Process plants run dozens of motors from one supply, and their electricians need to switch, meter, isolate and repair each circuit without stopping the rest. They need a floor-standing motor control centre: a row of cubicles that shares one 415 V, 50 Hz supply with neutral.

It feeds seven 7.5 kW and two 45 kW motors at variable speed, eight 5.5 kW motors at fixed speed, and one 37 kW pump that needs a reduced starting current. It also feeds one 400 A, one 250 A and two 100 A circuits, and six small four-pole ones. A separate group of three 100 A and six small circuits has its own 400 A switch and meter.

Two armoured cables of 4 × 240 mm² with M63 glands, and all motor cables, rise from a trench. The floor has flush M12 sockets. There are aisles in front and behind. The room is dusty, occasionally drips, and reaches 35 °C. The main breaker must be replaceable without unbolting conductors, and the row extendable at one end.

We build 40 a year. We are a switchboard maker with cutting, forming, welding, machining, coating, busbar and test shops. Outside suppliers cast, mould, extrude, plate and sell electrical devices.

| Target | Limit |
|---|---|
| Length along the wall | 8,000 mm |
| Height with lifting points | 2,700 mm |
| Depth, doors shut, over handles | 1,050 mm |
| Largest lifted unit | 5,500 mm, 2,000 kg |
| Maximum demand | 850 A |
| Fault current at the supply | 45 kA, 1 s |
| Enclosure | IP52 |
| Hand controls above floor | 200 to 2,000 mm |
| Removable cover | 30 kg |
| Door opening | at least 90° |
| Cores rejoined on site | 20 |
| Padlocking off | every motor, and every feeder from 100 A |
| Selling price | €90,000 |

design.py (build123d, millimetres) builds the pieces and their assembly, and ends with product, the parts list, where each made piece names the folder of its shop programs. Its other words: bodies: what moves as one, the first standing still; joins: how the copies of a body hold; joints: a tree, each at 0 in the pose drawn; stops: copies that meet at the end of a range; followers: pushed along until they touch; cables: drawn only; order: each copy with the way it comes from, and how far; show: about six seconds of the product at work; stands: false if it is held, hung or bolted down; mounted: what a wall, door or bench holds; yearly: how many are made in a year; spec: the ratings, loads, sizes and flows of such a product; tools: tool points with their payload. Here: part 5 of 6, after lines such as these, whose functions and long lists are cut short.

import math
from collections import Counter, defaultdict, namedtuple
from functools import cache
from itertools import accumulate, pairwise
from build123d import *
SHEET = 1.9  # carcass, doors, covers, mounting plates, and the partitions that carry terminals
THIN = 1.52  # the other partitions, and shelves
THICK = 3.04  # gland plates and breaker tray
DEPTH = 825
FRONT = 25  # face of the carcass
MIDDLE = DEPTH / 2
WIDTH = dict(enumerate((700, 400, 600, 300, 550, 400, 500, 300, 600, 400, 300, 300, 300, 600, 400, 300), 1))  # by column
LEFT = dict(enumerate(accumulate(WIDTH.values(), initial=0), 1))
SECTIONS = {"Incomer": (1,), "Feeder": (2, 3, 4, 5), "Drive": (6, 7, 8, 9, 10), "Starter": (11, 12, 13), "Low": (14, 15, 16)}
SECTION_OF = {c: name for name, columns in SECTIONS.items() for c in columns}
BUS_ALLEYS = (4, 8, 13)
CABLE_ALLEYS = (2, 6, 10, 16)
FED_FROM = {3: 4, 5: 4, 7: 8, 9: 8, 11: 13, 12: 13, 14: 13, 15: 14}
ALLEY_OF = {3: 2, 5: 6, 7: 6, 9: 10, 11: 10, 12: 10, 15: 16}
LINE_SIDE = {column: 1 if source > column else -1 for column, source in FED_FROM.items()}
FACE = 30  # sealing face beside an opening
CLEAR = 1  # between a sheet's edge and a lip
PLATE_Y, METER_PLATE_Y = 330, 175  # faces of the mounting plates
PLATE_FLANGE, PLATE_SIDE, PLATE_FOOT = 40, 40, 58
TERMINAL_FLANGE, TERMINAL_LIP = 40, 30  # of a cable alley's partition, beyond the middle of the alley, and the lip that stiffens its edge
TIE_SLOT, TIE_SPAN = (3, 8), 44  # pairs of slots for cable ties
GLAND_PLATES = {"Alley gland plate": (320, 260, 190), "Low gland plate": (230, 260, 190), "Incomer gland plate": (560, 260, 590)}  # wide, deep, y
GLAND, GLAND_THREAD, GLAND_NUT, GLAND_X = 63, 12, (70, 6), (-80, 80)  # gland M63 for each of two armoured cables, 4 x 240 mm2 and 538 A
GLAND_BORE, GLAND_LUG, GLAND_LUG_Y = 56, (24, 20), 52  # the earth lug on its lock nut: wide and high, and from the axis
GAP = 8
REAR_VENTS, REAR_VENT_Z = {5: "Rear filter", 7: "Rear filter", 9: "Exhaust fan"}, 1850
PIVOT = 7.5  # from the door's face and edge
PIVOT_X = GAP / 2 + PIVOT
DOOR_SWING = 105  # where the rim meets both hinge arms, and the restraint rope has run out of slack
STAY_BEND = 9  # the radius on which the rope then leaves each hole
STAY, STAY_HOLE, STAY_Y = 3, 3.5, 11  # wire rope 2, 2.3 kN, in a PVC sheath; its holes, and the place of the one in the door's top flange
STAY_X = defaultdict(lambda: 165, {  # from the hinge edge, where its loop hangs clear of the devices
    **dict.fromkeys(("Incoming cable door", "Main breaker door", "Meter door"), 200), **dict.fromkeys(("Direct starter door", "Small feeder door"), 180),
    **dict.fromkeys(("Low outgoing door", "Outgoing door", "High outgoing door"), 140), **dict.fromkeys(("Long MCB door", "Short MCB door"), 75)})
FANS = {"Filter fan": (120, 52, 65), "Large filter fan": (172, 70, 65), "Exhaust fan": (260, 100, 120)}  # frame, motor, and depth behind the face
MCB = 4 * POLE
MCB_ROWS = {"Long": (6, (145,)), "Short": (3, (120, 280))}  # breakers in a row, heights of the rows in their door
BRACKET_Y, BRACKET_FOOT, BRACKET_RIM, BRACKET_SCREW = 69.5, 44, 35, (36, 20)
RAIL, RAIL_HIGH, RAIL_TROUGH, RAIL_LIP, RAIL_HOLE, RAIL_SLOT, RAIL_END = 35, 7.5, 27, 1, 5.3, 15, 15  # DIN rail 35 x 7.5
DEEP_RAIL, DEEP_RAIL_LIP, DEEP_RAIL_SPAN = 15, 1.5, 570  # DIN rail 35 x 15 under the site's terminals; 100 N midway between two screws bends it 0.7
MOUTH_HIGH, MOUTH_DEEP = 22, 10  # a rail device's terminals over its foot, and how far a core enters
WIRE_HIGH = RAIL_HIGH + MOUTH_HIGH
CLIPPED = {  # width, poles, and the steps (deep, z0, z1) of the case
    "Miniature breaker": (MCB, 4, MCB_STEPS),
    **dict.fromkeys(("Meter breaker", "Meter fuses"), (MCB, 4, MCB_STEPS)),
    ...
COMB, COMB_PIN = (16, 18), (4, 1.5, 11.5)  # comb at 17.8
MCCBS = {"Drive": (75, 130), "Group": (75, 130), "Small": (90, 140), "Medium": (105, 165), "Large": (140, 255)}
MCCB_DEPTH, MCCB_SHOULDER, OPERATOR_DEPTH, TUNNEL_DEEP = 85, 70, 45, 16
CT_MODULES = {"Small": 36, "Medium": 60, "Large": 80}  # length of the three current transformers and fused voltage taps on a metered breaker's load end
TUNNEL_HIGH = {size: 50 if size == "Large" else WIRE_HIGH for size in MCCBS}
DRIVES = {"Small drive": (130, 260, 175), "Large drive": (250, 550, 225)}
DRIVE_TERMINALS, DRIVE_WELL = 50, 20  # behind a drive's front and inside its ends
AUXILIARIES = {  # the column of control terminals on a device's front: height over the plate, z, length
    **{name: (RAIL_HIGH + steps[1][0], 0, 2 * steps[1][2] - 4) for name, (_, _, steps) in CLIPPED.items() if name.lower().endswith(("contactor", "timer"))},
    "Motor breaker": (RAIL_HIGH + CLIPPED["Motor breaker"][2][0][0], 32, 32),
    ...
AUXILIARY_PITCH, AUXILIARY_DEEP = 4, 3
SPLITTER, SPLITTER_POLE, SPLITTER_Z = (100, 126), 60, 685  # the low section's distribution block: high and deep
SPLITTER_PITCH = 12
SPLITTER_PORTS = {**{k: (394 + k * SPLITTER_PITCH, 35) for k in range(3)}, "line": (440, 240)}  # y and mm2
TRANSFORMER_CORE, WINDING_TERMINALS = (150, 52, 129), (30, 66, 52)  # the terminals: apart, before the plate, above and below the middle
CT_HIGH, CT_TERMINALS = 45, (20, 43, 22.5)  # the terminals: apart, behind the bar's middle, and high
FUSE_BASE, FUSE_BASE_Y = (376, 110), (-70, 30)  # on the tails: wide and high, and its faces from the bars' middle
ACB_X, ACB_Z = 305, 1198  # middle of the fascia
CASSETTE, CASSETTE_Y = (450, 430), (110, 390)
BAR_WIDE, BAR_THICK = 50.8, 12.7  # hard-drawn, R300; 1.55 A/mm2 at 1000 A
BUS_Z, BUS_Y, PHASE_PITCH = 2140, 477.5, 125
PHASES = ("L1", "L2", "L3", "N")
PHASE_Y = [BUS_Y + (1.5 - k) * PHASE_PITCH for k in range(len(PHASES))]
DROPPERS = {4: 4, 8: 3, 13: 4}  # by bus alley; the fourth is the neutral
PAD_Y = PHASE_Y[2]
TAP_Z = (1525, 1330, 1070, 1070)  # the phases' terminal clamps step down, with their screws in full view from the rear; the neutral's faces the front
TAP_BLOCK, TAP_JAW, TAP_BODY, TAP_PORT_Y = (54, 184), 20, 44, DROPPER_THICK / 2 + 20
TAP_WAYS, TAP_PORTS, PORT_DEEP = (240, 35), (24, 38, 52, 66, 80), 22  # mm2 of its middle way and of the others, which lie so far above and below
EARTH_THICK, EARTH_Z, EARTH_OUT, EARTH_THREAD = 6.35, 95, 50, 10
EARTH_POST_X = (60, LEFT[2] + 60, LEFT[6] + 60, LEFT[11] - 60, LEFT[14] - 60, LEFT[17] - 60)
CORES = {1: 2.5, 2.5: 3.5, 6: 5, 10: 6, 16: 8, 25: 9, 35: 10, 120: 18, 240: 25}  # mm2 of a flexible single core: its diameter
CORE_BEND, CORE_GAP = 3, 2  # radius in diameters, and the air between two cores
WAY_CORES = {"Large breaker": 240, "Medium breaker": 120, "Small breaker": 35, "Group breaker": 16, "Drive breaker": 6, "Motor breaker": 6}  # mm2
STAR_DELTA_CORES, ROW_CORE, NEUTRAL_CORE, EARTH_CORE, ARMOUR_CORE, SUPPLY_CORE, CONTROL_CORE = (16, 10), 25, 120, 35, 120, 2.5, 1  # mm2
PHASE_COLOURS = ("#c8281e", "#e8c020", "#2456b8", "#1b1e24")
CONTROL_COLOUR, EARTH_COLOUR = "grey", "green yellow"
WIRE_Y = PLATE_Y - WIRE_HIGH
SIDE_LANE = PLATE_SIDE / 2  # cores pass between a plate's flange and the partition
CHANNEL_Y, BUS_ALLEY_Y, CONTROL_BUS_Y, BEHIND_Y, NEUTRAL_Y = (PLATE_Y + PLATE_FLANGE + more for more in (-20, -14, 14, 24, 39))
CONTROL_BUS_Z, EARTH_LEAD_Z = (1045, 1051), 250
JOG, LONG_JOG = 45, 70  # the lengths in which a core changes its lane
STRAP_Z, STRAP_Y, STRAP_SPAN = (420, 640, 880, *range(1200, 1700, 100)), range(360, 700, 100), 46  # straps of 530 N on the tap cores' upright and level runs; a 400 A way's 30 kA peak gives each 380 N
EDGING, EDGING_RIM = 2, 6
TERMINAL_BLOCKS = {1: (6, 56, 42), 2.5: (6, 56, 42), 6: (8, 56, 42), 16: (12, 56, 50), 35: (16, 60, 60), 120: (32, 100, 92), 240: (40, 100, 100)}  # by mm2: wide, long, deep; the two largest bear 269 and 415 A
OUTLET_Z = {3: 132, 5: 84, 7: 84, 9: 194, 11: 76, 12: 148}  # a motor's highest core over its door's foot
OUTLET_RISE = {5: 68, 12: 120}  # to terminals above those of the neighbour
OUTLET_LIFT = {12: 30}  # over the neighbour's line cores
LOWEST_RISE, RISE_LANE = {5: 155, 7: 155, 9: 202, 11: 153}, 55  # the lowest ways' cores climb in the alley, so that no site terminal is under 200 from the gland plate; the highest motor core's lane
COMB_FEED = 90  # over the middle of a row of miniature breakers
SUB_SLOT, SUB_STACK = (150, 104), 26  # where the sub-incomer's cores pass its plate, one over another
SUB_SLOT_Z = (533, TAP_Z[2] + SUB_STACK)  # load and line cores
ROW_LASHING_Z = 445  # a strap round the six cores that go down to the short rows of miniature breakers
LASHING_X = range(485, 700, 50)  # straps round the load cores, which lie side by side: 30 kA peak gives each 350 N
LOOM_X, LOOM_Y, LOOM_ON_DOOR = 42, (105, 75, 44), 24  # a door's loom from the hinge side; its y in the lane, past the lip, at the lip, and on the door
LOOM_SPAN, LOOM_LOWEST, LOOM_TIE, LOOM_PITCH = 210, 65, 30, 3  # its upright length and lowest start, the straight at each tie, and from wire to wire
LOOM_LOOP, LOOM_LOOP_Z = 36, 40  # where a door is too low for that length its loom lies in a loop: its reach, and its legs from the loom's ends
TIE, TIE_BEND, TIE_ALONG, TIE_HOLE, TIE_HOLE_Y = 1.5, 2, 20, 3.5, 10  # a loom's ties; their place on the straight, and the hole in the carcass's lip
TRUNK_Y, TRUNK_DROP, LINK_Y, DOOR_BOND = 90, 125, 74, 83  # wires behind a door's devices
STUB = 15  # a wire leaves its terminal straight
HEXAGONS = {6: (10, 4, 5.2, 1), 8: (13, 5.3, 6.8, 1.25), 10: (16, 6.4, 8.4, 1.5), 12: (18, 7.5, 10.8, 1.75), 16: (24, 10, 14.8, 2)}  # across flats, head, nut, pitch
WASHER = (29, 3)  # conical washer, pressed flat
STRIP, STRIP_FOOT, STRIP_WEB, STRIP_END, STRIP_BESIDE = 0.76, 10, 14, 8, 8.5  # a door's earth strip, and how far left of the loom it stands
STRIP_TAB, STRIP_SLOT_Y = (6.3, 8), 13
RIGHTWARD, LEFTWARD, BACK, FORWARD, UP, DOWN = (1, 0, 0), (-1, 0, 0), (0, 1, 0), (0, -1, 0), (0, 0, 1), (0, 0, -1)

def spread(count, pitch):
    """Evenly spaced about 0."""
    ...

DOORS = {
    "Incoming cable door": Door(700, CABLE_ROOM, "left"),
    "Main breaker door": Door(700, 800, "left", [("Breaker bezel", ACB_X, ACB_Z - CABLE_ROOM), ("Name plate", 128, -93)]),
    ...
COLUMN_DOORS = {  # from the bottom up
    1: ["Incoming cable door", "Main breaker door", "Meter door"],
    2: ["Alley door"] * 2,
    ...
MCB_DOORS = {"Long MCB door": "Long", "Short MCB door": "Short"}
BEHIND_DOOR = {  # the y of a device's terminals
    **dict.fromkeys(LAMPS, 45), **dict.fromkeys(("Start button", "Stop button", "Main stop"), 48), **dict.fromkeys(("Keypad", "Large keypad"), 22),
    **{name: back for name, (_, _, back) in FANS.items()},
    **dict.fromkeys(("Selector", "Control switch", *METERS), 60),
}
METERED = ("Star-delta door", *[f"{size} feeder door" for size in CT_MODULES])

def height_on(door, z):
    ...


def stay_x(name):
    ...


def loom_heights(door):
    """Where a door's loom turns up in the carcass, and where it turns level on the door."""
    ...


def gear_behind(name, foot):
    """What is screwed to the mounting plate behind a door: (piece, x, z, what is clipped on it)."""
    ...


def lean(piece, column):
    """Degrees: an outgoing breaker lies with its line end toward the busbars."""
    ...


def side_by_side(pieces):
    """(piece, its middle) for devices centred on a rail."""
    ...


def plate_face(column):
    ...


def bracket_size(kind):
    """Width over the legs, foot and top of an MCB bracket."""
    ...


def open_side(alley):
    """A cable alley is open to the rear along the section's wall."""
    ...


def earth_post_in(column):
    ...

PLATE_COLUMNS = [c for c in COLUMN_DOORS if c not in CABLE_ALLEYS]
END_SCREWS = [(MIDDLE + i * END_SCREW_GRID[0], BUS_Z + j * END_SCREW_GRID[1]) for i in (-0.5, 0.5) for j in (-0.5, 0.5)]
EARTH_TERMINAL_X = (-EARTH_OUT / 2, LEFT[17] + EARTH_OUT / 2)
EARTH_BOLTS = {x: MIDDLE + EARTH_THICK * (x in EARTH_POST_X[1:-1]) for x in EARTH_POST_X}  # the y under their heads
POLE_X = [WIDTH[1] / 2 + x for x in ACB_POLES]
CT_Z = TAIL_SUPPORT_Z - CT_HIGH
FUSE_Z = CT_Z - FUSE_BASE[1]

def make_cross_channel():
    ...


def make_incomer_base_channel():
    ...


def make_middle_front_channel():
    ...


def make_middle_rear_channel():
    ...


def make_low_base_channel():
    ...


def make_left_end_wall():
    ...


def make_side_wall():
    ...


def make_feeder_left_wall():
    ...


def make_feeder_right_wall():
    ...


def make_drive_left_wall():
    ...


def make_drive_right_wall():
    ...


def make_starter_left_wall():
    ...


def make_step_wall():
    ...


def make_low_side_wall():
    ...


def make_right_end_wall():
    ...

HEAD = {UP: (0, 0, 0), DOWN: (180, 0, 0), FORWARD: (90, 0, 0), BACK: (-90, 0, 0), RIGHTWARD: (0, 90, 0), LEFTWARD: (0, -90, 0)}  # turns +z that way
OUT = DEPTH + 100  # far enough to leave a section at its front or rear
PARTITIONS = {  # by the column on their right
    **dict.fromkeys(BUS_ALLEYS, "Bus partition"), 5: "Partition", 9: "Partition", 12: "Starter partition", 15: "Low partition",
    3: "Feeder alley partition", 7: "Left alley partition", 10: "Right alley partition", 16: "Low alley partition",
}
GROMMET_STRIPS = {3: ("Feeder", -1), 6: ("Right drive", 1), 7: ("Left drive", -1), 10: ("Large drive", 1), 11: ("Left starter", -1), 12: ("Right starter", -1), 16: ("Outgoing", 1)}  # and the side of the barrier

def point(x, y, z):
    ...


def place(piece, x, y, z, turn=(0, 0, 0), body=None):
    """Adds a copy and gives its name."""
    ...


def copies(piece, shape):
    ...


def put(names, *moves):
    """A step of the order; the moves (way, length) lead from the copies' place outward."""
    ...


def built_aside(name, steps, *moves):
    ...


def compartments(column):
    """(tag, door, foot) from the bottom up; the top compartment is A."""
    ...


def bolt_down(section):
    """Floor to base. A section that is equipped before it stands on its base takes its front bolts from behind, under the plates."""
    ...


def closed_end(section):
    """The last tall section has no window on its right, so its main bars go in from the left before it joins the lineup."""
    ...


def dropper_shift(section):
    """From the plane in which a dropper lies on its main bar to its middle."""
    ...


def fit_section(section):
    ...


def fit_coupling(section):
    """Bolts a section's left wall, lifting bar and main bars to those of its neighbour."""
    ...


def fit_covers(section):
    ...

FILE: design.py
def fit_lineup():
    steps = fit_section("Incomer")
    for section in list(SECTIONS)[1:]:
        own = fit_section(section)
        steps += built_aside(f"{section} section", own, (RIGHTWARD, 300)) + bolt_down(section) if closed_end(section) else own
        steps += fit_coupling(section)
    steps.append(put([place("Earth lap bolt" if y > MIDDLE else "Earth bolt", x, y, EARTH_Z, HEAD[BACK]) for x, y in EARTH_BOLTS.items()], (BACK, OUT)))
    steps.append(put(place("Earth bolt", EARTH_TERMINAL_X[0], MIDDLE - EARTH_THICK, EARTH_Z, HEAD[FORWARD]), (FORWARD, 50)))
    steps.append(put(place("Earth nut", EARTH_TERMINAL_X[0], MIDDLE, EARTH_Z, HEAD[BACK]), (BACK, 50)))
    steps.append(put(place("End cover", -SHEET, MIDDLE, BUS_Z), (LEFTWARD, 100)))
    steps.append(put([place("Sheet screw", -SHEET, y, z, HEAD[LEFTWARD]) for y, z in END_SCREWS], (LEFTWARD, 100)))
    for section in SECTIONS:
        steps += fit_covers(section)
    return steps


# ---------------------------------------------------------------- Power wiring: single cores from terminal to terminal

CABLES = []
PASSES = defaultdict(lambda: defaultdict(list))  # (y, z, diameter) of each way's cores in the barrier at a column's left edge
STRAP_SLOTS = defaultdict(list)  # (y0, y1, z0, z1) in that barrier
TERMINALS = defaultdict(list)  # (y, z, mm2) on a cable alley's rail
CONTROL_TERMINALS = defaultdict(list)  # heights, by alley and name
Spot = namedtuple("Spot", "x y z")
Way = namedtuple("Way", "column tag name foot gear")  # a compartment; gear: (x, z) of each device on its plate


def to(**coordinates):
    return coordinates


def route(start, *moves):
    """The corners of a core; each move names the coordinates that change."""
    return list(accumulate(moves, lambda spot, move: spot._replace(**move), initial=Spot(*start)))


def bend_of(size):
    return CORE_BEND * CORES[size]


def stations(radius, bends, body):
    """The ends of each straight between the bends, with its heading."""
    runs = list(pairwise(Vector(*spot) for spot in bends))
    headings = [(b - a).normalized() for a, b in runs]
    tangents = [0, *[radius * (m - n).length / (m + n).length for m, n in pairwise(headings)], 0]
    found = []
    for (a, b), heading, (first, last) in zip(runs, headings, pairwise(tangents)):
        for end in (point(*(a + heading * first)), point(*(b - heading * last))):
            if not found or math.dist(end, found[-1][1]) > 0.5:
                found.append([body, [round(value, 2) for value in end], [round(value, 3) for value in heading]])
    return found


def core(size, colour, bends, door_bends=(), door=None):
    """A core along its corners in the carcass, and then along those on a door."""
    CABLES.append({"d": CORES[size], "finish": f"{colour} rubber", "through": stations(bend_of(size), bends, "frame") + stations(bend_of(size), door_bends, door)})


def tie(body, first, second):
    """A nylon cable tie or strap round the rectangle with those opposite corners, drawn as a cord"""
    (u, u0, u1), (v, v0, v1) = [(axis, *sorted(ends)) for axis, *ends in zip("xyz", first, second) if ends[0] != ends[1]]
    _, *bends = route(first, {u: u1, v: (v0 + v1 + TIE) / 2}, {v: v1}, {u: u0}, {v: v0}, {u: u1}, {v: (v0 + v1 - TIE) / 2})
    CABLES.append({"d": TIE, "finish": "black plastic", "through": stations(TIE_BEND, bends, body)})


def strap(column, deep, ys, zs):
    """Round the cores that lie so deep on the barrier at a column's line side, and through two slots in it."""
    side, barrier = LINE_SIDE[column], column + (LINE_SIDE[column] > 0)
    wide, high = TIE_SLOT if zs[0] == zs[1] else TIE_SLOT[::-1]
    behind = (THIN if barrier in PARTITIONS else SHEET) + TIE
    tie("frame", *zip((inside(column, side, -behind), inside(column, side, deep)), ys, zs))
    STRAP_SLOTS[barrier] += [tuple(round(limit, 2) for limit in (y - wide / 2, y + wide / 2, z - high / 2, z + high / 2)) for y, z in zip(ys, zs)]


def strap_upright(column, phase, runs):
    """A phase's cores, each given by its mm2, its distance from the barrier and the heights of its two bends."""
    for z in STRAP_Z:
        depths = [lane + CORES[size] / 2 + CLEAR for size, lane, ends in runs if min(ends) + bend_of(size) < z < max(ends) - bend_of(size)]
        if depths and abs(z - TAP_Z[phase]) > TAP_BLOCK[1] / 2 + SIDE_LANE:
            strap(column, max(depths), [PHASE_Y[phase] + TAP_PORT_Y + u for u in spread(2, STRAP_SPAN)], (z, z))


def link(start, end, **plane):
    """Out of one terminal to a plane, across, and into the other."""
    return [start, start._replace(**plane), end._replace(**plane), end]


def numbered(items):
    """{name: place}; the second of a name is 'name 2'."""
    names = [name for name, _ in items]
    return {f"{name} {names[:k].count(name) + 1}" if name in names[:k] else name: at for k, (name, at) in enumerate(items)}


def ways_of(column):
    return [Way(column, tag, name, foot, numbered([(item, (LEFT[column] + x + u, z)) for piece, x, z, clipped in gear_behind(name, foot) for item, u in [(piece, 0), *side_by_side(clipped)]]))
            for tag, name, foot in compartments(column)]


def middle_of(column):
    return LEFT[column] + WIDTH[column] / 2


def inside(column, side, distance):
    """The x at that distance from a column's left (-1) or right (1) edge."""
    return middle_of(column) + side * (WIDTH[column] / 2 - distance)


def breaker_of(way):
    return next(piece for piece in WAY_CORES if piece in way.gear)


def tunnels(way, end):
    """Where L1, L2 and L3 end in a way's moulded breaker, on its line (1) or load (-1) side."""
    piece = breaker_of(way)
    (x, z), size = way.gear[piece], piece.split()[0]
    module = CT_MODULES[size] if end < 0 and way.name in METERED else 0
    y, along = PLATE_Y - TUNNEL_HIGH[size], end * (MCCBS[size][1] / 2 + module - TUNNEL_DEEP)
    poles = spread(3, MCCBS[size][0] / 3)
    return [Spot(x + LINE_SIDE[way.column] * along, y, z - u) if lean(piece, way.column) else Spot(x + u, y, z + along) for u in poles]


def mouths(piece, at, end, y=WIRE_Y):
    """Where the cores end in a rail device, from the left, above (1) or below (-1)."""
    (x, z), (wide, poles, [(_, low, high), *_]) = at, CLIPPED[piece.removesuffix(" 2")]
    return [Spot(x + u, y, z + (high if end > 0 else low) - end * MOUTH_DEEP) for u in spread(poles, wide / poles)]


def clear_of(mouth, end, size, rank):
    """The height at which a core runs level past a rail device; rank 0 is the nearest."""
    return mouth.z + end * (MOUTH_DEEP + bend_of(size) + CORE_GAP + rank * (CORES[size] + CORE_GAP))


def from_the_right(ends, size):
    """The last corners of cores that come down into a rail device, from its terminals back."""
    return [route(end, to(z=clear_of(end, 1, size, len(ends) - 1 - k))) for k, end in enumerate(ends)]


def comb_feeds(column, row_z, which, heights):
    """Likewise into one breaker of a row, in front of the comb's pins."""
    count = MCB_ROWS[MCB_DOORS[COLUMN_DOORS[column][0]]][0]
    ends = mouths("Miniature breaker", (middle_of(column) + spread(count, MCB)[which], row_z), 1, BRACKET_Y - WIRE_HIGH - COMB_PIN[1] / 2)
    return [route(end, to(z=row_z + COMB_FEED), to(y=WIRE_Y, z=z)) for end, z in zip(ends, heights)]


def tap_port(alley, phase, side, above=0):
    """Where a core ends in the way of a clamp that lies so far above its middle."""
    behind = -TAP_PORT_Y if PHASES[phase] == "N" else TAP_PORT_Y
    return Spot(middle_of(alley) + side * (TAP_BLOCK[0] / 2 - PORT_DEEP), PHASE_Y[phase] + dropper_shift(SECTION_OF[alley]) + behind, TAP_Z[phase] + above)


def neutral_tap(alley, side, above=0):
    """The neutral dropper stands before the plates, so its core steps back inside the alley."""
    return route(tap_port(alley, 3, side, above), to(x=inside(alley, side, WIDTH[alley] / 4)), to(y=NEUTRAL_Y))


def line_tails(way):
    """The mm2 of a way's line cores, and the last corners of each, from its breaker back."""
    piece = breaker_of(way)
    return WAY_CORES[piece], from_the_right(mouths(piece, way.gear[piece], 1), WAY_CORES[piece]) if piece in CLIPPED else [[end] for end in tunnels(way, 1)]


def wire_taps(alley, side, phase):
    """Each way's core leaves the clamp level, runs up or down the partition, to which it is strapped, and comes forward beside the plate."""
    ports = sorted(way * z for way in (-1, 1) for z in TAP_PORTS)
    for column in sorted((c for c in ALLEY_OF if FED_FROM[c] == alley and LINE_SIDE[c] == -side), key=lambda c: abs(c - alley)):
        runs = []
        for rising in (1, -1):
            feeds = [(size > TAP_WAYS[1], -climb, size, tails) for size, tails in map(line_tails, ways_of(column)) if (climb := rising * (tails[phase][-1].z - TAP_Z[phase])) > 0]
            used = 2 * EDGING
            for heavy, _, size, tails in sorted(feeds):
                (*tail, last), lane = tails[phase], used + CORES[size] / 2
                port = tap_port(alley, phase, side, 0 if heavy else ports.pop(-1 if rising > 0 else 0))
                moves = [to(x=inside(column, -side, lane))] if heavy else [to(x=inside(column, -side, PLATE_SIDE - 2 * CORE_GAP - CORES[size] / 2)), to(y=port.y - LONG_JOG)]
                if abs(last.z - port.z) > 2 * bend_of(size):
                    moves += [to(x=inside(column, -side, lane), y=port.y), to(z=port.z)]
                    runs.append((size, lane, (last.z, port.z)))
                    used += CORES[size] + CLEAR
                else:
                    moves += [to(x=inside(column, -side, lane), y=port.y - JOG), to(y=port.y, z=port.z)]
                core(size, PHASE_COLOURS[phase], [*tail, *route(last, *moves), port])
                for y in STRAP_Y:
                    if heavy and last.y + bend_of(size) <= y <= port.y - bend_of(size):
                        strap(column, used, (y, y), [last.z + v for v in spread(2, tails[0][0].z - tails[1][0].z)])
        strap_upright(column, phase, runs)


def outward(way, size, start, lift=0):
    """The corners that take a level core through the barriers to a terminal of its own in the cable alley."""
    column, alley, side = way.column, ALLEY_OF[way.column], LINE_SIDE[way.column]
    climb = 0 if way.foot else LOWEST_RISE.get(column, 0)
    z, moves, crossings = start.z + lift + OUTLET_RISE.get(column, 0) + climb, [], {max(column, alley): (start.y, start.z)}
    if column - alley > 1:  # behind the neighbour's plate
        neighbour = column - 1
        crossings = {column: (CHANNEL_Y, start.z + lift), neighbour: (start.y, z)}
        moves = [to(x=inside(column, -1, SIDE_LANE)), to(y=CHANNEL_Y, z=start.z + lift), to(x=inside(neighbour, 1, SIDE_LANE)), to(y=BEHIND_Y), to(x=inside(neighbour, 1, SIDE_LANE + JOG)),
                 to(x=inside(neighbour, -1, SIDE_LANE + JOG), z=z), to(x=inside(neighbour, -1, SIDE_LANE)), to(y=start.y)]
    elif climb:
        moves = [to(x=inside(alley, side, RISE_LANE + OUTLET_Z[column] - start.z)), to(z=z)]
    elif column in OUTLET_RISE:
        moves = [to(x=inside(alley, side, SIDE_LANE)), to(x=middle_of(alley) + side * JOG, z=z)]
    for barrier, at in crossings.items():
        PASSES[barrier][way.tag].append((*at, CORES[size]))
    TERMINALS[alley].append((start.y, z, size))
    return route(start, *moves, to(x=rail_terminal(alley, side, size, z).x))[1:]


def rail_terminal(alley, side, size, z):
    return Spot(middle_of(alley) + side * (TERMINAL_BLOCKS[size][1] / 2 - MOUTH_DEEP), WIRE_Y, z)


def earth_block(way):
    """Under a way's last terminal, for the site cable's earth; its foot clamps on the earthed rail."""
    rail = TERMINALS[ALLEY_OF[way.column]]
    y, z, size = rail[-1]
    rail.append((y, z - TERMINAL_BLOCKS[size][0], size))


def wire_motor(way, size, ends, colours=PHASE_COLOURS):
    """Down out of the terminals and level to the cable alley, the first core highest."""
    for k, (end, colour) in enumerate(zip(ends, colours)):
        back = [to(x=inside(way.column, -LINE_SIDE[way.column], JOG), y=WIRE_Y)] * (end.y != WIRE_Y)
        bends = route(end, to(z=way.foot + OUTLET_Z[way.column] - k * TERMINAL_BLOCKS[size][0]), *back)
        core(size, colour, bends + outward(way, size, bends[-1], OUTLET_LIFT.get(way.column, 0)))
    if EARTH_COLOUR not in colours:
        earth_block(way)


def wire_feeder(way):
    size = WAY_CORES[breaker_of(way)]
    for end, colour in zip(tunnels(way, -1), PHASE_COLOURS):
        core(size, colour, [end, *outward(way, size, end)])
    if size <= EARTH_CORE:  # the larger cables are earthed on the bar
        earth_block(way)


def wire_neutral(way, k):
    """From the k-th free way of a neutral clamp or of the distribution block, behind the plates and round the cable alley's flange, to a terminal over the feeder's own."""
    size, alley = min(WAY_CORES[breaker_of(way)], NEUTRAL_CORE), ALLEY_OF[way.column]
    top = max(z for _, z, _ in PASSES[max(way.column, alley)][way.tag])
    end = rail_terminal(alley, open_side(alley), size, top + RAIL_END / 2 + TERMINAL_BLOCKS[size][0] / 2)
    if way.column == 15:
        bends = route(splitter_ports(k, 1)[3], to(z=end.z), to(x=end.x + open_side(alley) * JOG))
    else:
        source = min((c for c in BUS_ALLEYS if DROPPERS[c] == len(PHASES)), key=lambda c: abs(c - alley))
        *bends, last = neutral_tap(source, 1 if alley > source else -1, TAP_PORTS[k] * (size <= TAP_WAYS[1]))
        bends += route(last, to(x=end.x + open_side(alley) * (JOG + SIDE_LANE)), to(z=end.z))
        for column in range(min(source, alley) + 1, max(source, alley) + 1):
            if column not in PARTITIONS:
                PASSES[column]["rear"].append((last.y, last.z, CORES[size]))
    core(size, PHASE_COLOURS[3], [*bends, bends[-1]._replace(y=end.y), end])
    TERMINALS[alley].append((end.y, end.z, size))
    if way.name in METERED:  # and on to the meter's neutral terminal
        ends = [Spot(middle_of(alley) + STUB, PLATE_Y - DEEP_RAIL - TERMINAL_BLOCKS[mm2][2], z) for mm2, z in ((size, end.z), (CONTROL_CORE, top))]
        core(CONTROL_CORE, PHASE_COLOURS[3], link(*ends, y=ends[0].y - STUB))


def wire_direct_starter(way):
    """From breaker to contactor and on to the motor; no phase goes out to the door."""
    size, breaker, contactor = WAY_CORES["Motor breaker"], way.gear["Motor breaker"], way.gear["Contactor"]
    lanes = [(breaker[0] + contactor[0]) / 2 - u for u in spread(3, CORES[size] + CORE_GAP)]
    for k, (start, end) in enumerate(zip(mouths("Motor breaker", breaker, -1), mouths("Contactor", contactor, 1))):
        core(size, PHASE_COLOURS[k], [*route(start, to(z=clear_of(start, -1, size, k)), to(x=lanes[k]), to(z=clear_of(end, 1, size, 2 - k)), to(x=end.x)), end])
    wire_motor(way, size, mouths("Contactor", contactor, -1))


def wire_star_delta(way):
    """Two cores leave each pole of the breaker; the star contactor hangs on the far ends of the windings."""
    (size, star_size), running = STAR_DELTA_CORES, ("Main contactor", "Large contactor")
    for piece, shift in zip(running, spread(2, CORES[size] + CORE_GAP)):
        for start, end, colour in zip(tunnels(way, -1), mouths(piece, way.gear[piece], 1, WIRE_Y - shift), PHASE_COLOURS):
            core(size, colour, route(end, to(z=start.z), to(x=start.x)))
    delta, star = (mouths(piece, way.gear[piece], -1, WIRE_Y - (CORES[size] + CORES[star_size]) / 2) for piece in ("Large contactor", "Star contactor"))
    for k, (start, end) in enumerate(zip(delta, reversed(star))):
        core(star_size, PHASE_COLOURS[k], link(start, end, z=clear_of(start, -1, star_size, 2 - k)))
    wire_motor(way, size, [end for piece in running for end in mouths(piece, way.gear[piece], -1)], PHASE_COLOURS[:3] * 2)


def wire_drive(way):
    """On every drive the terminals run L1, L2, L3 above and U, V, W, PE below, from the left."""
    piece, size, side = next(piece for piece in DRIVES if piece in way.gear), WAY_CORES[breaker_of(way)], -LINE_SIDE[way.column]
    (x, z), (wide, high, deep) = way.gear[piece], DRIVES[piece]
    y, well = PLATE_Y - deep + DRIVE_TERMINALS, high / 2 - DRIVE_WELL
    for k, (start, u) in enumerate(zip(tunnels(way, -1), spread(3, wide / 5))):
        lane = start.x + side * (TUNNEL_DEEP + bend_of(size) + k * (CORES[size] + 2 * CORE_GAP))
        over = z + high / 2 + bend_of(size) + CORES[size] + (2 - k) * (CORES[size] + CORE_GAP) * (side < 0)
        core(size, PHASE_COLOURS[k], route(start, to(x=lane), to(z=over), to(x=x + u, y=y), to(z=z + well)))
    wire_motor(way, size, [Spot(x + u, y, z - well) for u in spread(4, wide / 5)], (*PHASE_COLOURS[:3], EARTH_COLOUR))


def wire_group(way):
    """The group breaker feeds the comb; the neutral passes under it."""
    size, starts, side = WAY_CORES["Group breaker"], tunnels(way, -1), LINE_SIDE[way.column]
    under = starts[1].z - MCCBS["Group"][0] / 2 - CORES[size]
    *tails, neutral = comb_feeds(way.column, MCB_ROWS["Long"][1][0], 0, [*[start.z for start in starts], under])
    for tail, start, colour in zip(tails, starts, PHASE_COLOURS):
        core(size, colour, [*tail, start])
    *tap, behind = neutral_tap(FED_FROM[way.column], -side, -TAP_PORTS[1])
    lane = inside(way.column, side, 2 * EDGING + CORES[size] / 2)
    core(size, PHASE_COLOURS[3], [*tap, *route(behind, to(x=lane), to(z=under), to(y=WIRE_Y)), *reversed(neutral)])


def splitter_ports(name, end):
    return [Spot(middle_of(15) + x, SPLITTER_PORTS[name][0], SPLITTER_Z + end * (SPLITTER[0] / 2 - PORT_DEEP)) for x in spread(4, SPLITTER_POLE)]


def wire_sub_incomer(way):
    """From the last droppers down the wall, through brace and cleat to the upright breaker, and through the other cleat to the distribution block; the cores cross one over another."""
    size, column, alley, stack = WAY_CORES["Large breaker"], way.column, FED_FROM[way.column], spread(3, -SUB_STACK)
    lane, half, straights = 2 * EDGING + CORES[size] / 2, (CORES[size] + TIE) / 2, []
    for k, (line, load, block) in enumerate(zip(tunnels(way, 1), tunnels(way, -1), splitter_ports("line", -1))):
        port, (load_z, line_z) = tap_port(alley, k, 1), (z + stack[k] for z in SUB_SLOT_Z)
        drop = [to(x=inside(column, -1, lane)), to(z=line_z)] * (port.z > line_z)
        core(size, PHASE_COLOURS[k], [*route(port, *drop, to(x=line.x), to(y=line.y)), line])
        strap_upright(column, k, [(size, lane, (port.z, line_z))])
        core(size, PHASE_COLOURS[k], [*route(load, to(z=load_z), to(y=block.y), to(x=block.x)), block])
        straights.append((load.x + bend_of(size), block.x - bend_of(size), load_z))
    (*tap, behind), block = neutral_tap(alley, 1), splitter_ports("line", 1)[3]
    for x in (LEFT[column] + u for u in LASHING_X):
        heights = [z for x0, x1, z in straights if x0 <= x <= x1]
        tie("frame", (x, block.y - half, min(heights) - half), (x, block.y + half, max(heights) + half))
    dip = [to(x=LEFT[column]), to(x=inside(column, -1, WIDTH[column] / 3), z=behind.z - JOG)]
    core(NEUTRAL_CORE, PHASE_COLOURS[3], [*tap, *route(behind, *dip, to(x=LEFT[15] - JOG), to(x=LEFT[15] + JOG, y=block.y), to(x=block.x)), block])


def short_row_feeds():
    """The last corners of the four cores of each row of miniature breakers in column 15, which pass over their bracket."""
    heights = [bracket_size("Short")[2] + (k + 1) * (CORES[ROW_CORE] + CORE_GAP) for k in range(8)]
    return [comb_feeds(15, row_z, k - 1, heights[4 * k:]) for k, row_z in enumerate(MCB_ROWS["Short"][1])]


def wire_short_rows(way):
    """The breaker above the miniature breakers backs them up: two cores leave each pole, and go down behind the shelf."""
    pitch = CORES[ROW_CORE] + CORE_GAP
    for tails, shift in zip(short_row_feeds(), spread(2, pitch)):
        for start, tail, v, colour in zip(tunnels(way, -1), tails, spread(3, pitch), PHASE_COLOURS):
            bends = route(start._replace(y=start.y + shift), to(x=inside(way.column, 1, SIDE_LANE - CORE_GAP + shift)), to(y=CONTROL_BUS_Y - v), to(z=tail[-1].z), to(y=WIRE_Y))
            core(ROW_CORE, colour, [*bends, *reversed(tail)])
    x = inside(way.column, 1, SIDE_LANE - CORE_GAP)
    tie("frame", *[(x + u, CONTROL_BUS_Y + v, ROW_LASHING_Z) for u, v in zip(spread(2, 2 * pitch), spread(2, 3 * pitch))])


def wire_outgoing_lines():
    """From the distribution block behind column 15 round the plate's edge: three ways up; one, and the two combs' neutrals, down."""
    _, lowest, *upper = ways_of(15)
    feeds = [(WAY_CORES[breaker_of(way)], splitter_ports(k, end), [[spot] for spot in tunnels(way, 1)], PHASE_COLOURS) for end, ways in ((1, upper), (-1, [lowest])) for k, way in enumerate(ways)]
    feeds += [(ROW_CORE, splitter_ports(2 - k, -1)[3:], tails[3:], PHASE_COLOURS[3:]) for k, tails in enumerate(short_row_feeds())]
    for size, ports, tails, colours in feeds:
        for port, tail, colour in zip(ports, tails, colours):
            core(size, colour, [*route(port, to(z=tail[-1].z), to(x=port.x - JOG, y=port.y - SPLITTER_PITCH), to(x=inside(15, -1, SIDE_LANE)), to(y=WIRE_Y)), *reversed(tail)])


def earth_lug(x, size):
    """At the lock washer of an earth bar's bolt; the crimped lug under it is left out"""
    return Spot(x, EARTH_BOLTS[x] + CORES[size] / 2, EARTH_Z + WASHER[0] / 2)


def to_earth_bar(start, column, size):
    """The corners that take a lead down, and along behind the earth bar to the bolt in that column."""
    x, side = earth_post_in(column), 1 if start.x > earth_post_in(column) else -1
    return route(start, to(z=EARTH_Z), to(x=x + side * JOG), to(y=earth_lug(x, size).y), to(x=x + side * WASHER[0] / 2))


def wire_gland_earth():
    """The supply cables' armour: each gland's nut has a lead of its own to the earth bar's bolt."""
    y, z, x = GLAND_PLATES["Incomer gland plate"][2] + GLAND_LUG_Y, SHEET + THICK + GLAND_LUG[1] / 2, earth_post_in(1)
    (near, far), lug, head = [middle_of(1) + u for u in GLAND_X], earth_lug(x, ARMOUR_CORE), EARTH_BOLTS[x] + WASHER[1] + HEXAGONS[EARTH_THREAD][1]
    core(ARMOUR_CORE, EARTH_COLOUR, route((near - GLAND_LUG[0] / 2, y, z), to(x=x), to(y=lug.y), to(z=EARTH_Z - WASHER[0] / 2)))
    core(ARMOUR_CORE, EARTH_COLOUR, route((far, y + GLAND_LUG[1] / 2, z), to(y=y + LONG_JOG), to(x=near), to(x=x, z=EARTH_Z), to(y=head)))


def wire_rail_earth(alley):
    """From a block under all the others, round the cable alley's flange."""
    lug, side, z = earth_lug(earth_post_in(alley), EARTH_CORE), open_side(alley), min(z for _, z, _ in TERMINALS[alley]) - 2 * RAIL_END
    TERMINALS[alley].append((WIRE_Y, z, EARTH_CORE))
    bends = route(rail_terminal(alley, side, EARTH_CORE, z), to(x=middle_of(alley) + side * (TERMINAL_FLANGE + SIDE_LANE)), to(y=PLATE_Y + PLATE_FLANGE), to(x=lug.x, y=lug.y))
    core(EARTH_CORE, EARTH_COLOUR, [*bends, lug])


# ---------------------------------------------------------------- Control wiring
# A circuit is a list of chains, with one wire from each device to the next. L (fused), N, PE, the remote start, R1 and R2, and a meter's mains neutral, VN, are terminals in the cable alley.

def starter_circuit(breaker, contactor):
    """All of it hangs on a make contact of the way's breaker: when that opens, the contactors drop out and stay out, and the door is dead."""
    return [
        ("L", breaker, contactor, "Stop button", "Selector", "Start button", contactor, "N"),  # breaker's contact, overload contact, buttons, coil
        ("Start button", contactor),  # hold-in contact
        ("Selector", "R1"), ("R2", contactor),
        (contactor, "Green lamp"), (contactor, "Amber lamp"), ("Green lamp", "Amber lamp", contactor),  # running, tripped, and their return
    ]


def drive_circuit(breaker, unit, keypad, fan):
    return [
        (unit, "Stop button", "Selector", "Start button", unit), ("Stop button", unit),  # the drive's 24 V to its start and enable inputs
        ("Selector", "R1"), ("R2", unit),
        ("L", breaker, unit, "Digital meter", fan), ("N", "Digital meter", "Green lamp", "Amber lamp", fan),
        (unit, "Green lamp"), (unit, "Amber lamp"),  # run and fault relays
        (unit, "Digital meter", unit), (unit, keypad, unit),
    ]


def feeder_circuit(breaker, lamps, *meters):
    """On, off and tripped from the auxiliary contacts."""
    lamps = ("Red lamp", "Green lamp", "Amber lamp")[:lamps]
    return [("L", breaker, *meters), ("N", *meters, *lamps), *[(breaker, lamp) for lamp in lamps]]


def metering_circuit(module):
    """Three 5 A loops, three fused phase voltages and the neutral."""
    return [*[(module, "Feeder meter", module)] * 3, *[(module, "Feeder meter")] * 3, ("VN", "Feeder meter")]


def voltage_circuit(source, *meters):
    lamps = "Red lamp", "Yellow lamp", "Blue lamp"
    return [*[(source, *meters, lamp) for lamp in lamps], (source, *meters, *lamps)]


STATE_LAMPS = ("Amber lamp 2", "Red lamp 3", "Amber lamp", "Green lamp", "Red lamp 2")  # spring charged, drawn out, tripped, off, on
CIRCUITS = {
    "Direct starter door": [*starter_circuit("Motor breaker", "Contactor"), ("Contactor CT", "Ammeter", "Contactor CT")],
    "Star-delta door": [
        *starter_circuit("Small breaker", "Main contactor"), ("Small CT module", "CT ammeter", "Small CT module"),
        ("Main contactor", "Timer", "Large contactor", "Star contactor"), ("Timer", "Star contactor", "Large contactor"),  # each coil through the other's break contact
        ("Timer", "Star contactor", "Large contactor", "Main contactor")],  # their return
    **dict.fromkeys(("Right-hand drive door", "Left-hand drive door"), drive_circuit("Drive breaker", "Small drive", "Keypad", "Filter fan")),
    "Large drive door": drive_circuit("Small breaker", "Large drive", "Large keypad", "Large filter fan"),
    **{f"{size} feeder door": feeder_circuit(f"{size} breaker", 3, "Feeder meter") + metering_circuit(f"{size} CT module") for size in CT_MODULES},
    **dict.fromkeys(("Low outgoing door", "Outgoing door", "High outgoing door"), feeder_circuit("Small breaker", 2)),
    "Sub-meter door": [*voltage_circuit("Meter fuses", "Digital meter"), ("Red lamp", "Large breaker", "Red lamp 2"), ("Large breaker", "Green lamp"), ("Blue lamp", "Green lamp", "Red lamp 2")],
    "Meter door": [
        *voltage_circuit("Meter breaker", "Power meter", "Digital meter"),
        *[("Shorting terminals", "Power meter", "Digital meter 2", "Shorting terminals")] * 3,
        ("Control breaker 2", "Digital meter", "Digital meter 2", "Control switch", "Main stop", "Cassette"),
        ("Control breaker 2", "Digital meter", "Digital meter 2", *STATE_LAMPS, "Cassette"),
        ("Main stop", "Cassette"),  # its break contact holds in the undervoltage release
        ("Cassette", "Control switch", "Cassette"),  # shunt trip and closing coil
        *[("Cassette", lamp) for lamp in STATE_LAMPS]],
}
ALLEY_TERMINALS = {"PE": 0, "N": 1, "L": 2, "R1": 3, "R2": 4, "VN": 3}  # their places over a way's power terminals


def eased(bends, size):
    """Leaves out the steps that are too short to bend."""
    kept = list(bends[:2])
    for spot in bends[2:]:
        if math.dist(spot, kept[-1]) > 2 * bend_of(size) + CORE_GAP:
            kept.append(spot)
    return kept


def square_link(start, end, y):
    """A link that runs upright and then level, where both runs are long enough to bend."""
    bends = link(start, end, y=y)
    if min(abs(start.x - end.x), abs(start.z - end.z)) > 2 * bend_of(CONTROL_CORE) + CORE_GAP:
        bends.insert(2, Spot(start.x, y, end.z))
    return bends


def place_of(way, device):
    """A device's (x, z) in that compartment, or else in another of its column."""
    return way.gear.get(device) or next(other.gear[device] for other in ways_of(way.column) if device in other.gear)


def fixed_lead(way, device, k, count, front):
    """The first corners of a wire on the k-th terminal of a device in the carcass; front is the y at which it is clear of the gear."""
    face, along = plate_face(way.column), spread(count, AUXILIARY_PITCH)[k]
    if device == "Cassette":  # the terminals along its upper front edge
        top = ACB_Z + CASSETTE[1] / 2
        return route((POLE_X[0] + along, CASSETTE_Y[0] + STUB, top), to(z=top + STUB + k * LOOM_PITCH))
    if device not in AUXILIARIES:
        piece, rank = ("Earth terminal", 10) if device == "PE" else (device, k + 4 * (device == "Shorting terminals"))
        end = mouths(piece, place_of(way, piece), -1, face - WIRE_HIGH - CLEAR)[-1 if device == "PE" else k]
        return route(end, to(z=clear_of(end, -1, CONTROL_CORE, rank) - JOG))
    high, offset, _ = AUXILIARIES[device]
    x, z = place_of(way, device.replace("CT module", "breaker").removesuffix(" CT"))
    u, v = (LINE_SIDE[way.column] * offset, along) if lean(device, way.column) else (along, offset) if "breaker" in device else (0, offset + along)
    clear = face - high - STUB if device.endswith("module") else front - k * LOOM_PITCH * (device not in way.gear)
    return route((x + u, face - high + AUXILIARY_DEEP, z + v), to(y=clear))

def wire_controls(way):
    """The wires to a door are bunched on the hinge side. They cross to it in an upright length between two ties, which twists as the door opens. Its 20 of slack and the ferrules are left out"""
    column, door, body = way.column, DOORS[way.name], f"door {way.tag}"
    side, wires = 1 if door.hinge == "right" else -1, [("PE", "Earth strip"), *[pair for chain in CIRCUITS[way.name] for pair in pairwise(chain)]]
    loom_x, (gather_z, trunk_z) = inside(column, side, LOOM_X), (way.foot + z for z in loom_heights(door))
    on_door = numbered([(piece, Spot(LEFT[column] + x, BEHIND_DOOR[piece], way.foot + height_on(door, z))) for piece, x, z in door.fittings if piece in BEHIND_DOOR])
    on_door["Earth strip"] = Spot(loom_x - STRIP_BESIDE + STRIP / 2, SHEET + STRIP_WEB + STRIP_TAB[1], trunk_z + DOOR_BOND)
    uses, taken = Counter(device for wire in wires for device in wire), Counter()
    front = plate_face(column) - max((AUXILIARIES[device][0] for device in uses if device in AUXILIARIES), default=0) - STUB
    rows = math.ceil(math.sqrt(sum((a in on_door) != (b in on_door) for a, b in wires)))
    lays = [(u, v) for v in spread(rows, LOOM_PITCH) for u in spread(rows, LOOM_PITCH)]  # each wire's place in the bunch
    half = (rows * LOOM_PITCH + TIE) / 2
    tie("frame", (inside(column, side, FACE - SHEET - TIE), FRONT + TIE_HOLE_Y, gather_z + TIE_ALONG), (inside(column, side, LOOM_X + half), LOOM_Y[2] + half, gather_z + TIE_ALONG))
    tie(body, (loom_x - STRIP_BESIDE - TIE, SHEET + STRIP_SLOT_Y, trunk_z - TIE_ALONG), (loom_x + half, LOOM_ON_DOOR + half, trunk_z - TIE_ALONG))
    if column in ALLEY_OF:
        above_power = max((z + across for _, z, across in PASSES[column + (side > 0)][way.tag]), default=trunk_z) + CORE_GAP

    def lead(device, size, lane):
        """Takes the device's next free terminal."""
        k = taken[device]
        taken[device] += 1
        if device in on_door:
            at, u = on_door[device], spread(uses[device], LOOM_PITCH)[k]
            return [Spot(at.x + u, at.y, at.z + u)]
        if device not in ALLEY_TERMINALS or column not in ALLEY_OF:
            return fixed_lead(way, device, k, uses[device], front)
        start = Spot(lane, WIRE_Y, round(above_power) + (ALLEY_TERMINALS[device] + 0.5) * TERMINAL_BLOCKS[size][0])
        bends = [start, *outward(way, size, start)]
        CONTROL_TERMINALS[ALLEY_OF[column], device].append(bends[-1].z)
        return bends[::-1]

    for n, wire in enumerate(wires):
        first, second = sorted(wire, key=lambda device: (device in on_door, device not in ALLEY_TERMINALS))
        size = SUPPLY_CORE if first in ("PE", "Shorting terminals") or first.endswith(("module", "CT")) else CONTROL_CORE
        colour, in_loom = EARTH_COLOUR if first == "PE" else CONTROL_COLOUR, second in on_door and first not in on_door
        u, v = lays.pop() if in_loom else ((rows + n % 3) * LOOM_PITCH, 0)
        lane = inside(column, side, SIDE_LANE + u)
        (*before, start), (*after, end) = lead(first, size, lane), lead(second, size, lane)
        if in_loom:  # a wire from a lower compartment first climbs beside the plate
            climb = [to(y=max(start.y, plate_face(column) + PLATE_FLANGE / 2 + v)), to(z=gather_z + JOG + v)] * (start.z < way.foot)
            fixed = route(start, to(x=lane), *climb, to(y=LOOM_Y[0] - v), to(z=gather_z + v), to(x=loom_x - side * u, y=LOOM_Y[1]), to(y=LOOM_Y[2] + v), to(z=gather_z + LOOM_TIE))
            if trunk_z - gather_z < LOOM_SPAN:
                fixed[-2:] = route(fixed[-2], to(z=gather_z + LOOM_LOOP_Z - u), to(x=loom_x - side * (u + LOOM_LOOP), y=LOOM_ON_DOOR + v), to(z=trunk_z - LOOM_LOOP_Z + u), to(x=loom_x - side * (u + bend_of(size))))
            swung = route(end, to(y=TRUNK_Y - u), to(z=trunk_z - v), to(x=loom_x - side * u), to(y=LOOM_ON_DOOR + v), to(z=trunk_z - LOOM_TIE))
            core(size, colour, eased(before + fixed, size), eased(swung, size)[::-1], body)
        elif first in on_door:  # between two devices of the door: upright at the one nearer the hinge, then level
            near, far = sorted((start, end), key=lambda spot: -side * spot.x)
            core(size, colour, (), square_link(near, far, LINK_Y + n % 3 * LOOM_PITCH), body)
        elif first in ALLEY_TERMINALS:  # from the cable alley to the plate
            core(size, colour, [*eased(before + route(start, to(y=end.y), to(z=end.z), to(x=end.x)), size), *after])
        else:  # between two devices of the plate
            core(size, colour, link(before[0], after[0], y=front - (len(wires) - n) * LOOM_PITCH))


def wire_incomer_supplies(way):
    """From the fuses on the tails, which are live while the main breaker is open, from the current transformers and from the earth bar; and the control transformer between its two breakers."""
    size, y, bar_y = SUPPLY_CORE, METER_PLATE_Y - WIRE_HIGH + CLEAR, PAD_Y + BAR_THICK / 2
    pitch, fuse_z = CORES[size] + CORE_GAP, FUSE_Z + FUSE_BASE[1] / 2
    starts = [(PHASE_COLOURS[k], (POLE_X[k], bar_y + FUSE_BASE_Y[1], fuse_z + end * FUSE_BASE[1] / 3)) for end, poles in ((1, 2), (-1, 4)) for k in range(poles)]
    starts += [(CONTROL_COLOUR, (x + u, bar_y + CT_TERMINALS[1], CT_Z + CT_TERMINALS[2])) for x in POLE_X[:3] for u in spread(2, CT_TERMINALS[0])]
    *ends, _, earth = [end for piece in ("Control breaker", "Meter breaker", "Shorting terminals", "Earth terminal") for end in mouths(piece, way.gear[piece], 1, y)]
    *tails, earth_tail = from_the_right([*ends, earth], size)
    lane, nearest = inside(1, 1, SIDE_LANE), bar_y + CT_TERMINALS[1] + STUB
    for k, ((colour, start), tail) in enumerate(zip(starts, tails)):
        core(size, colour, [*route(start, to(y=nearest + (len(tails) - k) * pitch), to(x=lane), to(z=tail[-1].z), to(y=y)), *reversed(tail)])
    *bends, last = route(earth_tail[-1], to(x=lane), to(y=nearest))
    core(size, EARTH_COLOUR, [earth, *bends, *to_earth_bar(last, 1, size)])
    (x, z), (apart, deep, high) = way.gear["Control transformer"], WINDING_TERMINALS
    for piece, end in (("Control breaker", -1), ("Control breaker 2", 1)):
        for k, mouth in enumerate(mouths(piece, way.gear[piece], end, y - (end + 1) * CORE_GAP)):
            winding = Spot(x - spread(2, apart)[k], METER_PLATE_Y - deep, z + end * high)
            core(size, PHASE_COLOURS[k] if end < 0 else CONTROL_COLOUR, link(mouth, winding, z=clear_of(winding, end, size, k)))
    lug = earth_lug(EARTH_POST_X[0], size)  # for the core and one end of the secondary
    bends = route((x - TRANSFORMER_CORE[0] / 2, METER_PLATE_Y - deep, z + STUB), to(x=pitch), to(y=lug.y), to(z=EARTH_LEAD_Z), to(x=lug.x))
    core(size, EARTH_COLOUR, [*bends, lug])


def wire_sub_meter_supply(way):
    """From the droppers, ahead of the sub-incomer, so that its off lamp lights: L1, L2, L3 and N from the left, as on the load side. The leads to the fuses are double-insulated and under 1.1 m long."""
    size, alley, above = SUPPLY_CORE, FED_FROM[way.column], TAP_PORTS[-1]
    taps = [*[[tap_port(alley, phase, 1, above)] for phase in range(3)], neutral_tap(alley, 1, above)]
    lane, earth = inside(way.column, -1, PLATE_SIDE - 2 * CORE_GAP), mouths("Earth terminal", way.gear["Earth terminal"], 1)[0]
    for k, ((*tap, last), end) in enumerate(zip(taps, mouths("Meter fuses", way.gear["Meter fuses"], 1))):
        core(size, PHASE_COLOURS[k], [*tap, *route(last, to(x=lane - max(k - 1, 0) * (CORES[size] + CORE_GAP)), to(z=clear_of(end, 1, size, k)), to(y=WIRE_Y), to(x=end.x)), end])
    *bends, last = route(earth, to(z=clear_of(earth, 1, size, 4)), to(x=inside(way.column, -1, SIDE_LANE / 2)), to(y=BUS_Y))
    core(size, EARTH_COLOUR, [*bends, *to_earth_bar(last, 16, size)])


def wire_exhaust_fan(column):
    """From terminals of its own, round the cable alley's flange; it is unplugged when the rear cover comes off."""
    size, alley, back = CONTROL_CORE, ALLEY_OF[column], DEPTH - FANS["Exhaust fan"][2]
    for name, v in zip(ALLEY_TERMINALS, spread(3, TERMINAL_BLOCKS[size][0])):
        start = rail_terminal(alley, open_side(alley), size, REAR_VENT_Z + v)
        TERMINALS[alley].append((start.y, start.z, size))
        CONTROL_TERMINALS[alley, name].append(start.z)
        bends = route(start, to(x=middle_of(alley) + open_side(alley) * (TERMINAL_FLANGE + SIDE_LANE)), to(y=back - JOG), to(x=middle_of(column)), to(y=back))
        core(size, EARTH_COLOUR if name == "PE" else CONTROL_COLOUR, bends)


def wire_control_bus(way):
    """230 V from the transformer's breaker, through a make contact of the main breaker, behind the plates from rail to rail, and along each rail from way to way."""
    size, pitch = SUPPLY_CORE, CORES[SUPPLY_CORE] + CORE_GAP
    face = PLATE_Y - DEEP_RAIL - TERMINAL_BLOCKS[size][2]
    for k, (name, z) in enumerate(zip("LN", CONTROL_BUS_Z)):
        mouth = mouths("Control breaker", way.gear["Control breaker 2"], -1, METER_PLATE_Y - WIRE_HIGH + CORE_GAP)[k]
        bends = route(mouth, to(z=clear_of(mouth, -1, size, 1 - k)), to(x=inside(1, 1, SIDE_LANE)))
        if name == "L":  # every contactor drops out when the main breaker opens, so no motor starts by itself when it closes
            into, out_of = (Spot(POLE_X[3] + u, CASSETTE_Y[0] + STUB, ACB_Z + CASSETTE[1] / 2) for u in spread(2, pitch))
            core(size, CONTROL_COLOUR, [*bends[:-1], *route(bends[-1], to(y=METER_PLATE_Y + SIDE_LANE), to(z=into.z + 2 * STUB), to(y=into.y), to(x=into.x)), into])
            bends = route(out_of, to(z=out_of.z + STUB), to(x=bends[-1].x))
        bends += route(bends[-1], to(y=CONTROL_BUS_Y - pitch + k * pitch), to(z=z), to(y=MIDDLE))[1:]
        for last, alley in pairwise((1, *CABLE_ALLEYS)):
            side, middle = open_side(alley), middle_of(alley)
            loops_y = PLATE_Y - DEEP_RAIL - max(TERMINAL_BLOCKS[mm2][2] for _, _, mm2 in TERMINALS[alley]) - STUB
            near = route(rail_terminal(alley, side, size, z), to(x=middle + side * (TERMINAL_FLANGE + SIDE_LANE)))
            far = route(rail_terminal(alley, -side, size, z), to(x=middle - side * JOG), to(y=loops_y - pitch), to(x=middle + side * (TERMINAL_FLANGE + JOG)))
            arriving, leaving = (far, near)[::-side]
            for column in range(last + 2, alley + 1):
                if column in BUS_ALLEYS:  # round the tap clamps
                    moves = [to(x=inside(column, -1, SIDE_LANE)), to(x=middle_of(column) - JOG, y=BUS_ALLEY_Y), to(x=middle_of(column) + JOG), to(x=inside(column, 1, SIDE_LANE), y=CONTROL_BUS_Y)]
                    bends += route(bends[-1], *moves)[1:]
            for column in range(last + 1, alley + 1):
                if column in GROMMET_STRIPS and column not in PARTITIONS:
                    PASSES[column]["rear"].append((CONTROL_BUS_Y, z, CORES[size]))
            core(size, CONTROL_COLOUR, [*bends, bends[-1]._replace(x=arriving[-1].x), *reversed(arriving)])
            bends = [*leaving, leaving[-1]._replace(y=CONTROL_BUS_Y)]
            TERMINALS[alley].append((WIRE_Y, z, size))
            for n, (low, high) in enumerate(pairwise(sorted([z, *CONTROL_TERMINALS[alley, name]]))):
                x = middle + spread(4, AUXILIARY_PITCH)[2 * k + n % 2]  # in the terminals' jumper shafts
                core(size, CONTROL_COLOUR, link(Spot(x, face, low), Spot(x, face, high), y=loops_y))


def hang_stay(column, tag, name, foot):
    """A door's restraint rope as it hangs in a loop behind the shut door; the swaged ball at each end, which shuts its hole, is left out"""
    x, top, reach = LEFT[column] + stay_x(name), foot + DOORS[name].high, STAY_X[name] - PIVOT_X
    on_rail, on_door = Spot(x, FRONT + TIE_HOLE_Y, top - FACE + SHEET), Spot(x, STAY_Y, top - GAP / 2)
    span = (Vector(reach, on_door.y - PIVOT, on_door.z).rotate(Axis.Z, -DOOR_SWING) - Vector(reach, on_rail.y - PIVOT, on_rail.z)).length
    length, radius = span + (math.pi - 2) * STAY_BEND, (on_rail.y - on_door.y) / 2
    lowest = (on_rail.z + on_door.z - length + math.pi * radius) / 2 - radius
    *loop, (_, *end) = stations(radius, link(on_rail, on_door, z=lowest), "frame")
    CABLES.append({"d": STAY, "finish": "black plastic", "through": [*loop, [f"door {tag}", *end]]})


def wire_lineup():
    power = {"Contactor": wire_direct_starter, "Main contactor": wire_star_delta, "Group breaker": wire_group, **dict.fromkeys(DRIVES, wire_drive)}
    ways = {way.tag: way for column in PLATE_COLUMNS for way in ways_of(column)}
    for alley in BUS_ALLEYS:
        for phase in range(3):
            wire_taps(alley, -1, phase)
            wire_taps(alley, 1, phase)
    wire_sub_incomer(ways["14B"])
    wire_outgoing_lines()
    for way in ways.values():
        if way.tag == "15D":
            wire_short_rows(way)
        elif way.column in ALLEY_OF and way.gear:
            next((wire for piece, wire in power.items() if piece in way.gear), wire_feeder)(way)
    for alley in CABLE_ALLEYS:
        wire_rail_earth(alley)
    wire_incomer_supplies(ways["1A"])
    wire_sub_meter_supply(ways["14B"])
    wire_gland_earth()
    wire_exhaust_fan(9)
    for way in ways.values():
        if way.name in CIRCUITS:
            wire_controls(way)
    for tags in (("3A",), ("7A",), ("11C", "11A"), ("15C", "15B", "15A")):
        for k, tag in enumerate(tags):
            wire_neutral(ways[tag], k)
    wire_control_bus(ways["1A"])


HINGES, HANDLE_AT, UNLOCKED = {}, {}, {}  # a door's hinge parts; the handle on a breaker's axis; the locks to turn before a door opens
wire_lineup()
ORDER = fit_lineup()

if __name__ == "__main__":
    assembly = Compound(children=[
        *copies("Incomer base channel", make_incomer_base_channel()),  # Incomer base channel
        *copies("Middle front channel", make_middle_front_channel()),  # Middle front channel
        *copies("Middle rear channel", make_middle_rear_channel()),  # Middle rear channel
        *copies("Low base channel", make_low_base_channel()),  # Low base channel
        *copies("Cross channel", make_cross_channel()),  # Cross channel
        *copies("Left end wall", make_left_end_wall()),  # Left end wall
        *copies("Side wall", make_side_wall()),  # Side wall
        *copies("Feeder left wall", make_feeder_left_wall()),  # Feeder left wall
        *copies("Feeder right wall", make_feeder_right_wall()),  # Feeder right wall
        *copies("Drive left wall", make_drive_left_wall()),  # Drive left wall
        *copies("Drive right wall", make_drive_right_wall()),  # Drive right wall
        *copies("Starter left wall", make_starter_left_wall()),  # Starter left wall
        *copies("Step wall", make_step_wall()),  # Step wall
        *copies("Low side wall", make_low_side_wall()),  # Low side wall
        *copies("Right end wall", make_right_end_wall()),  # Right end wall
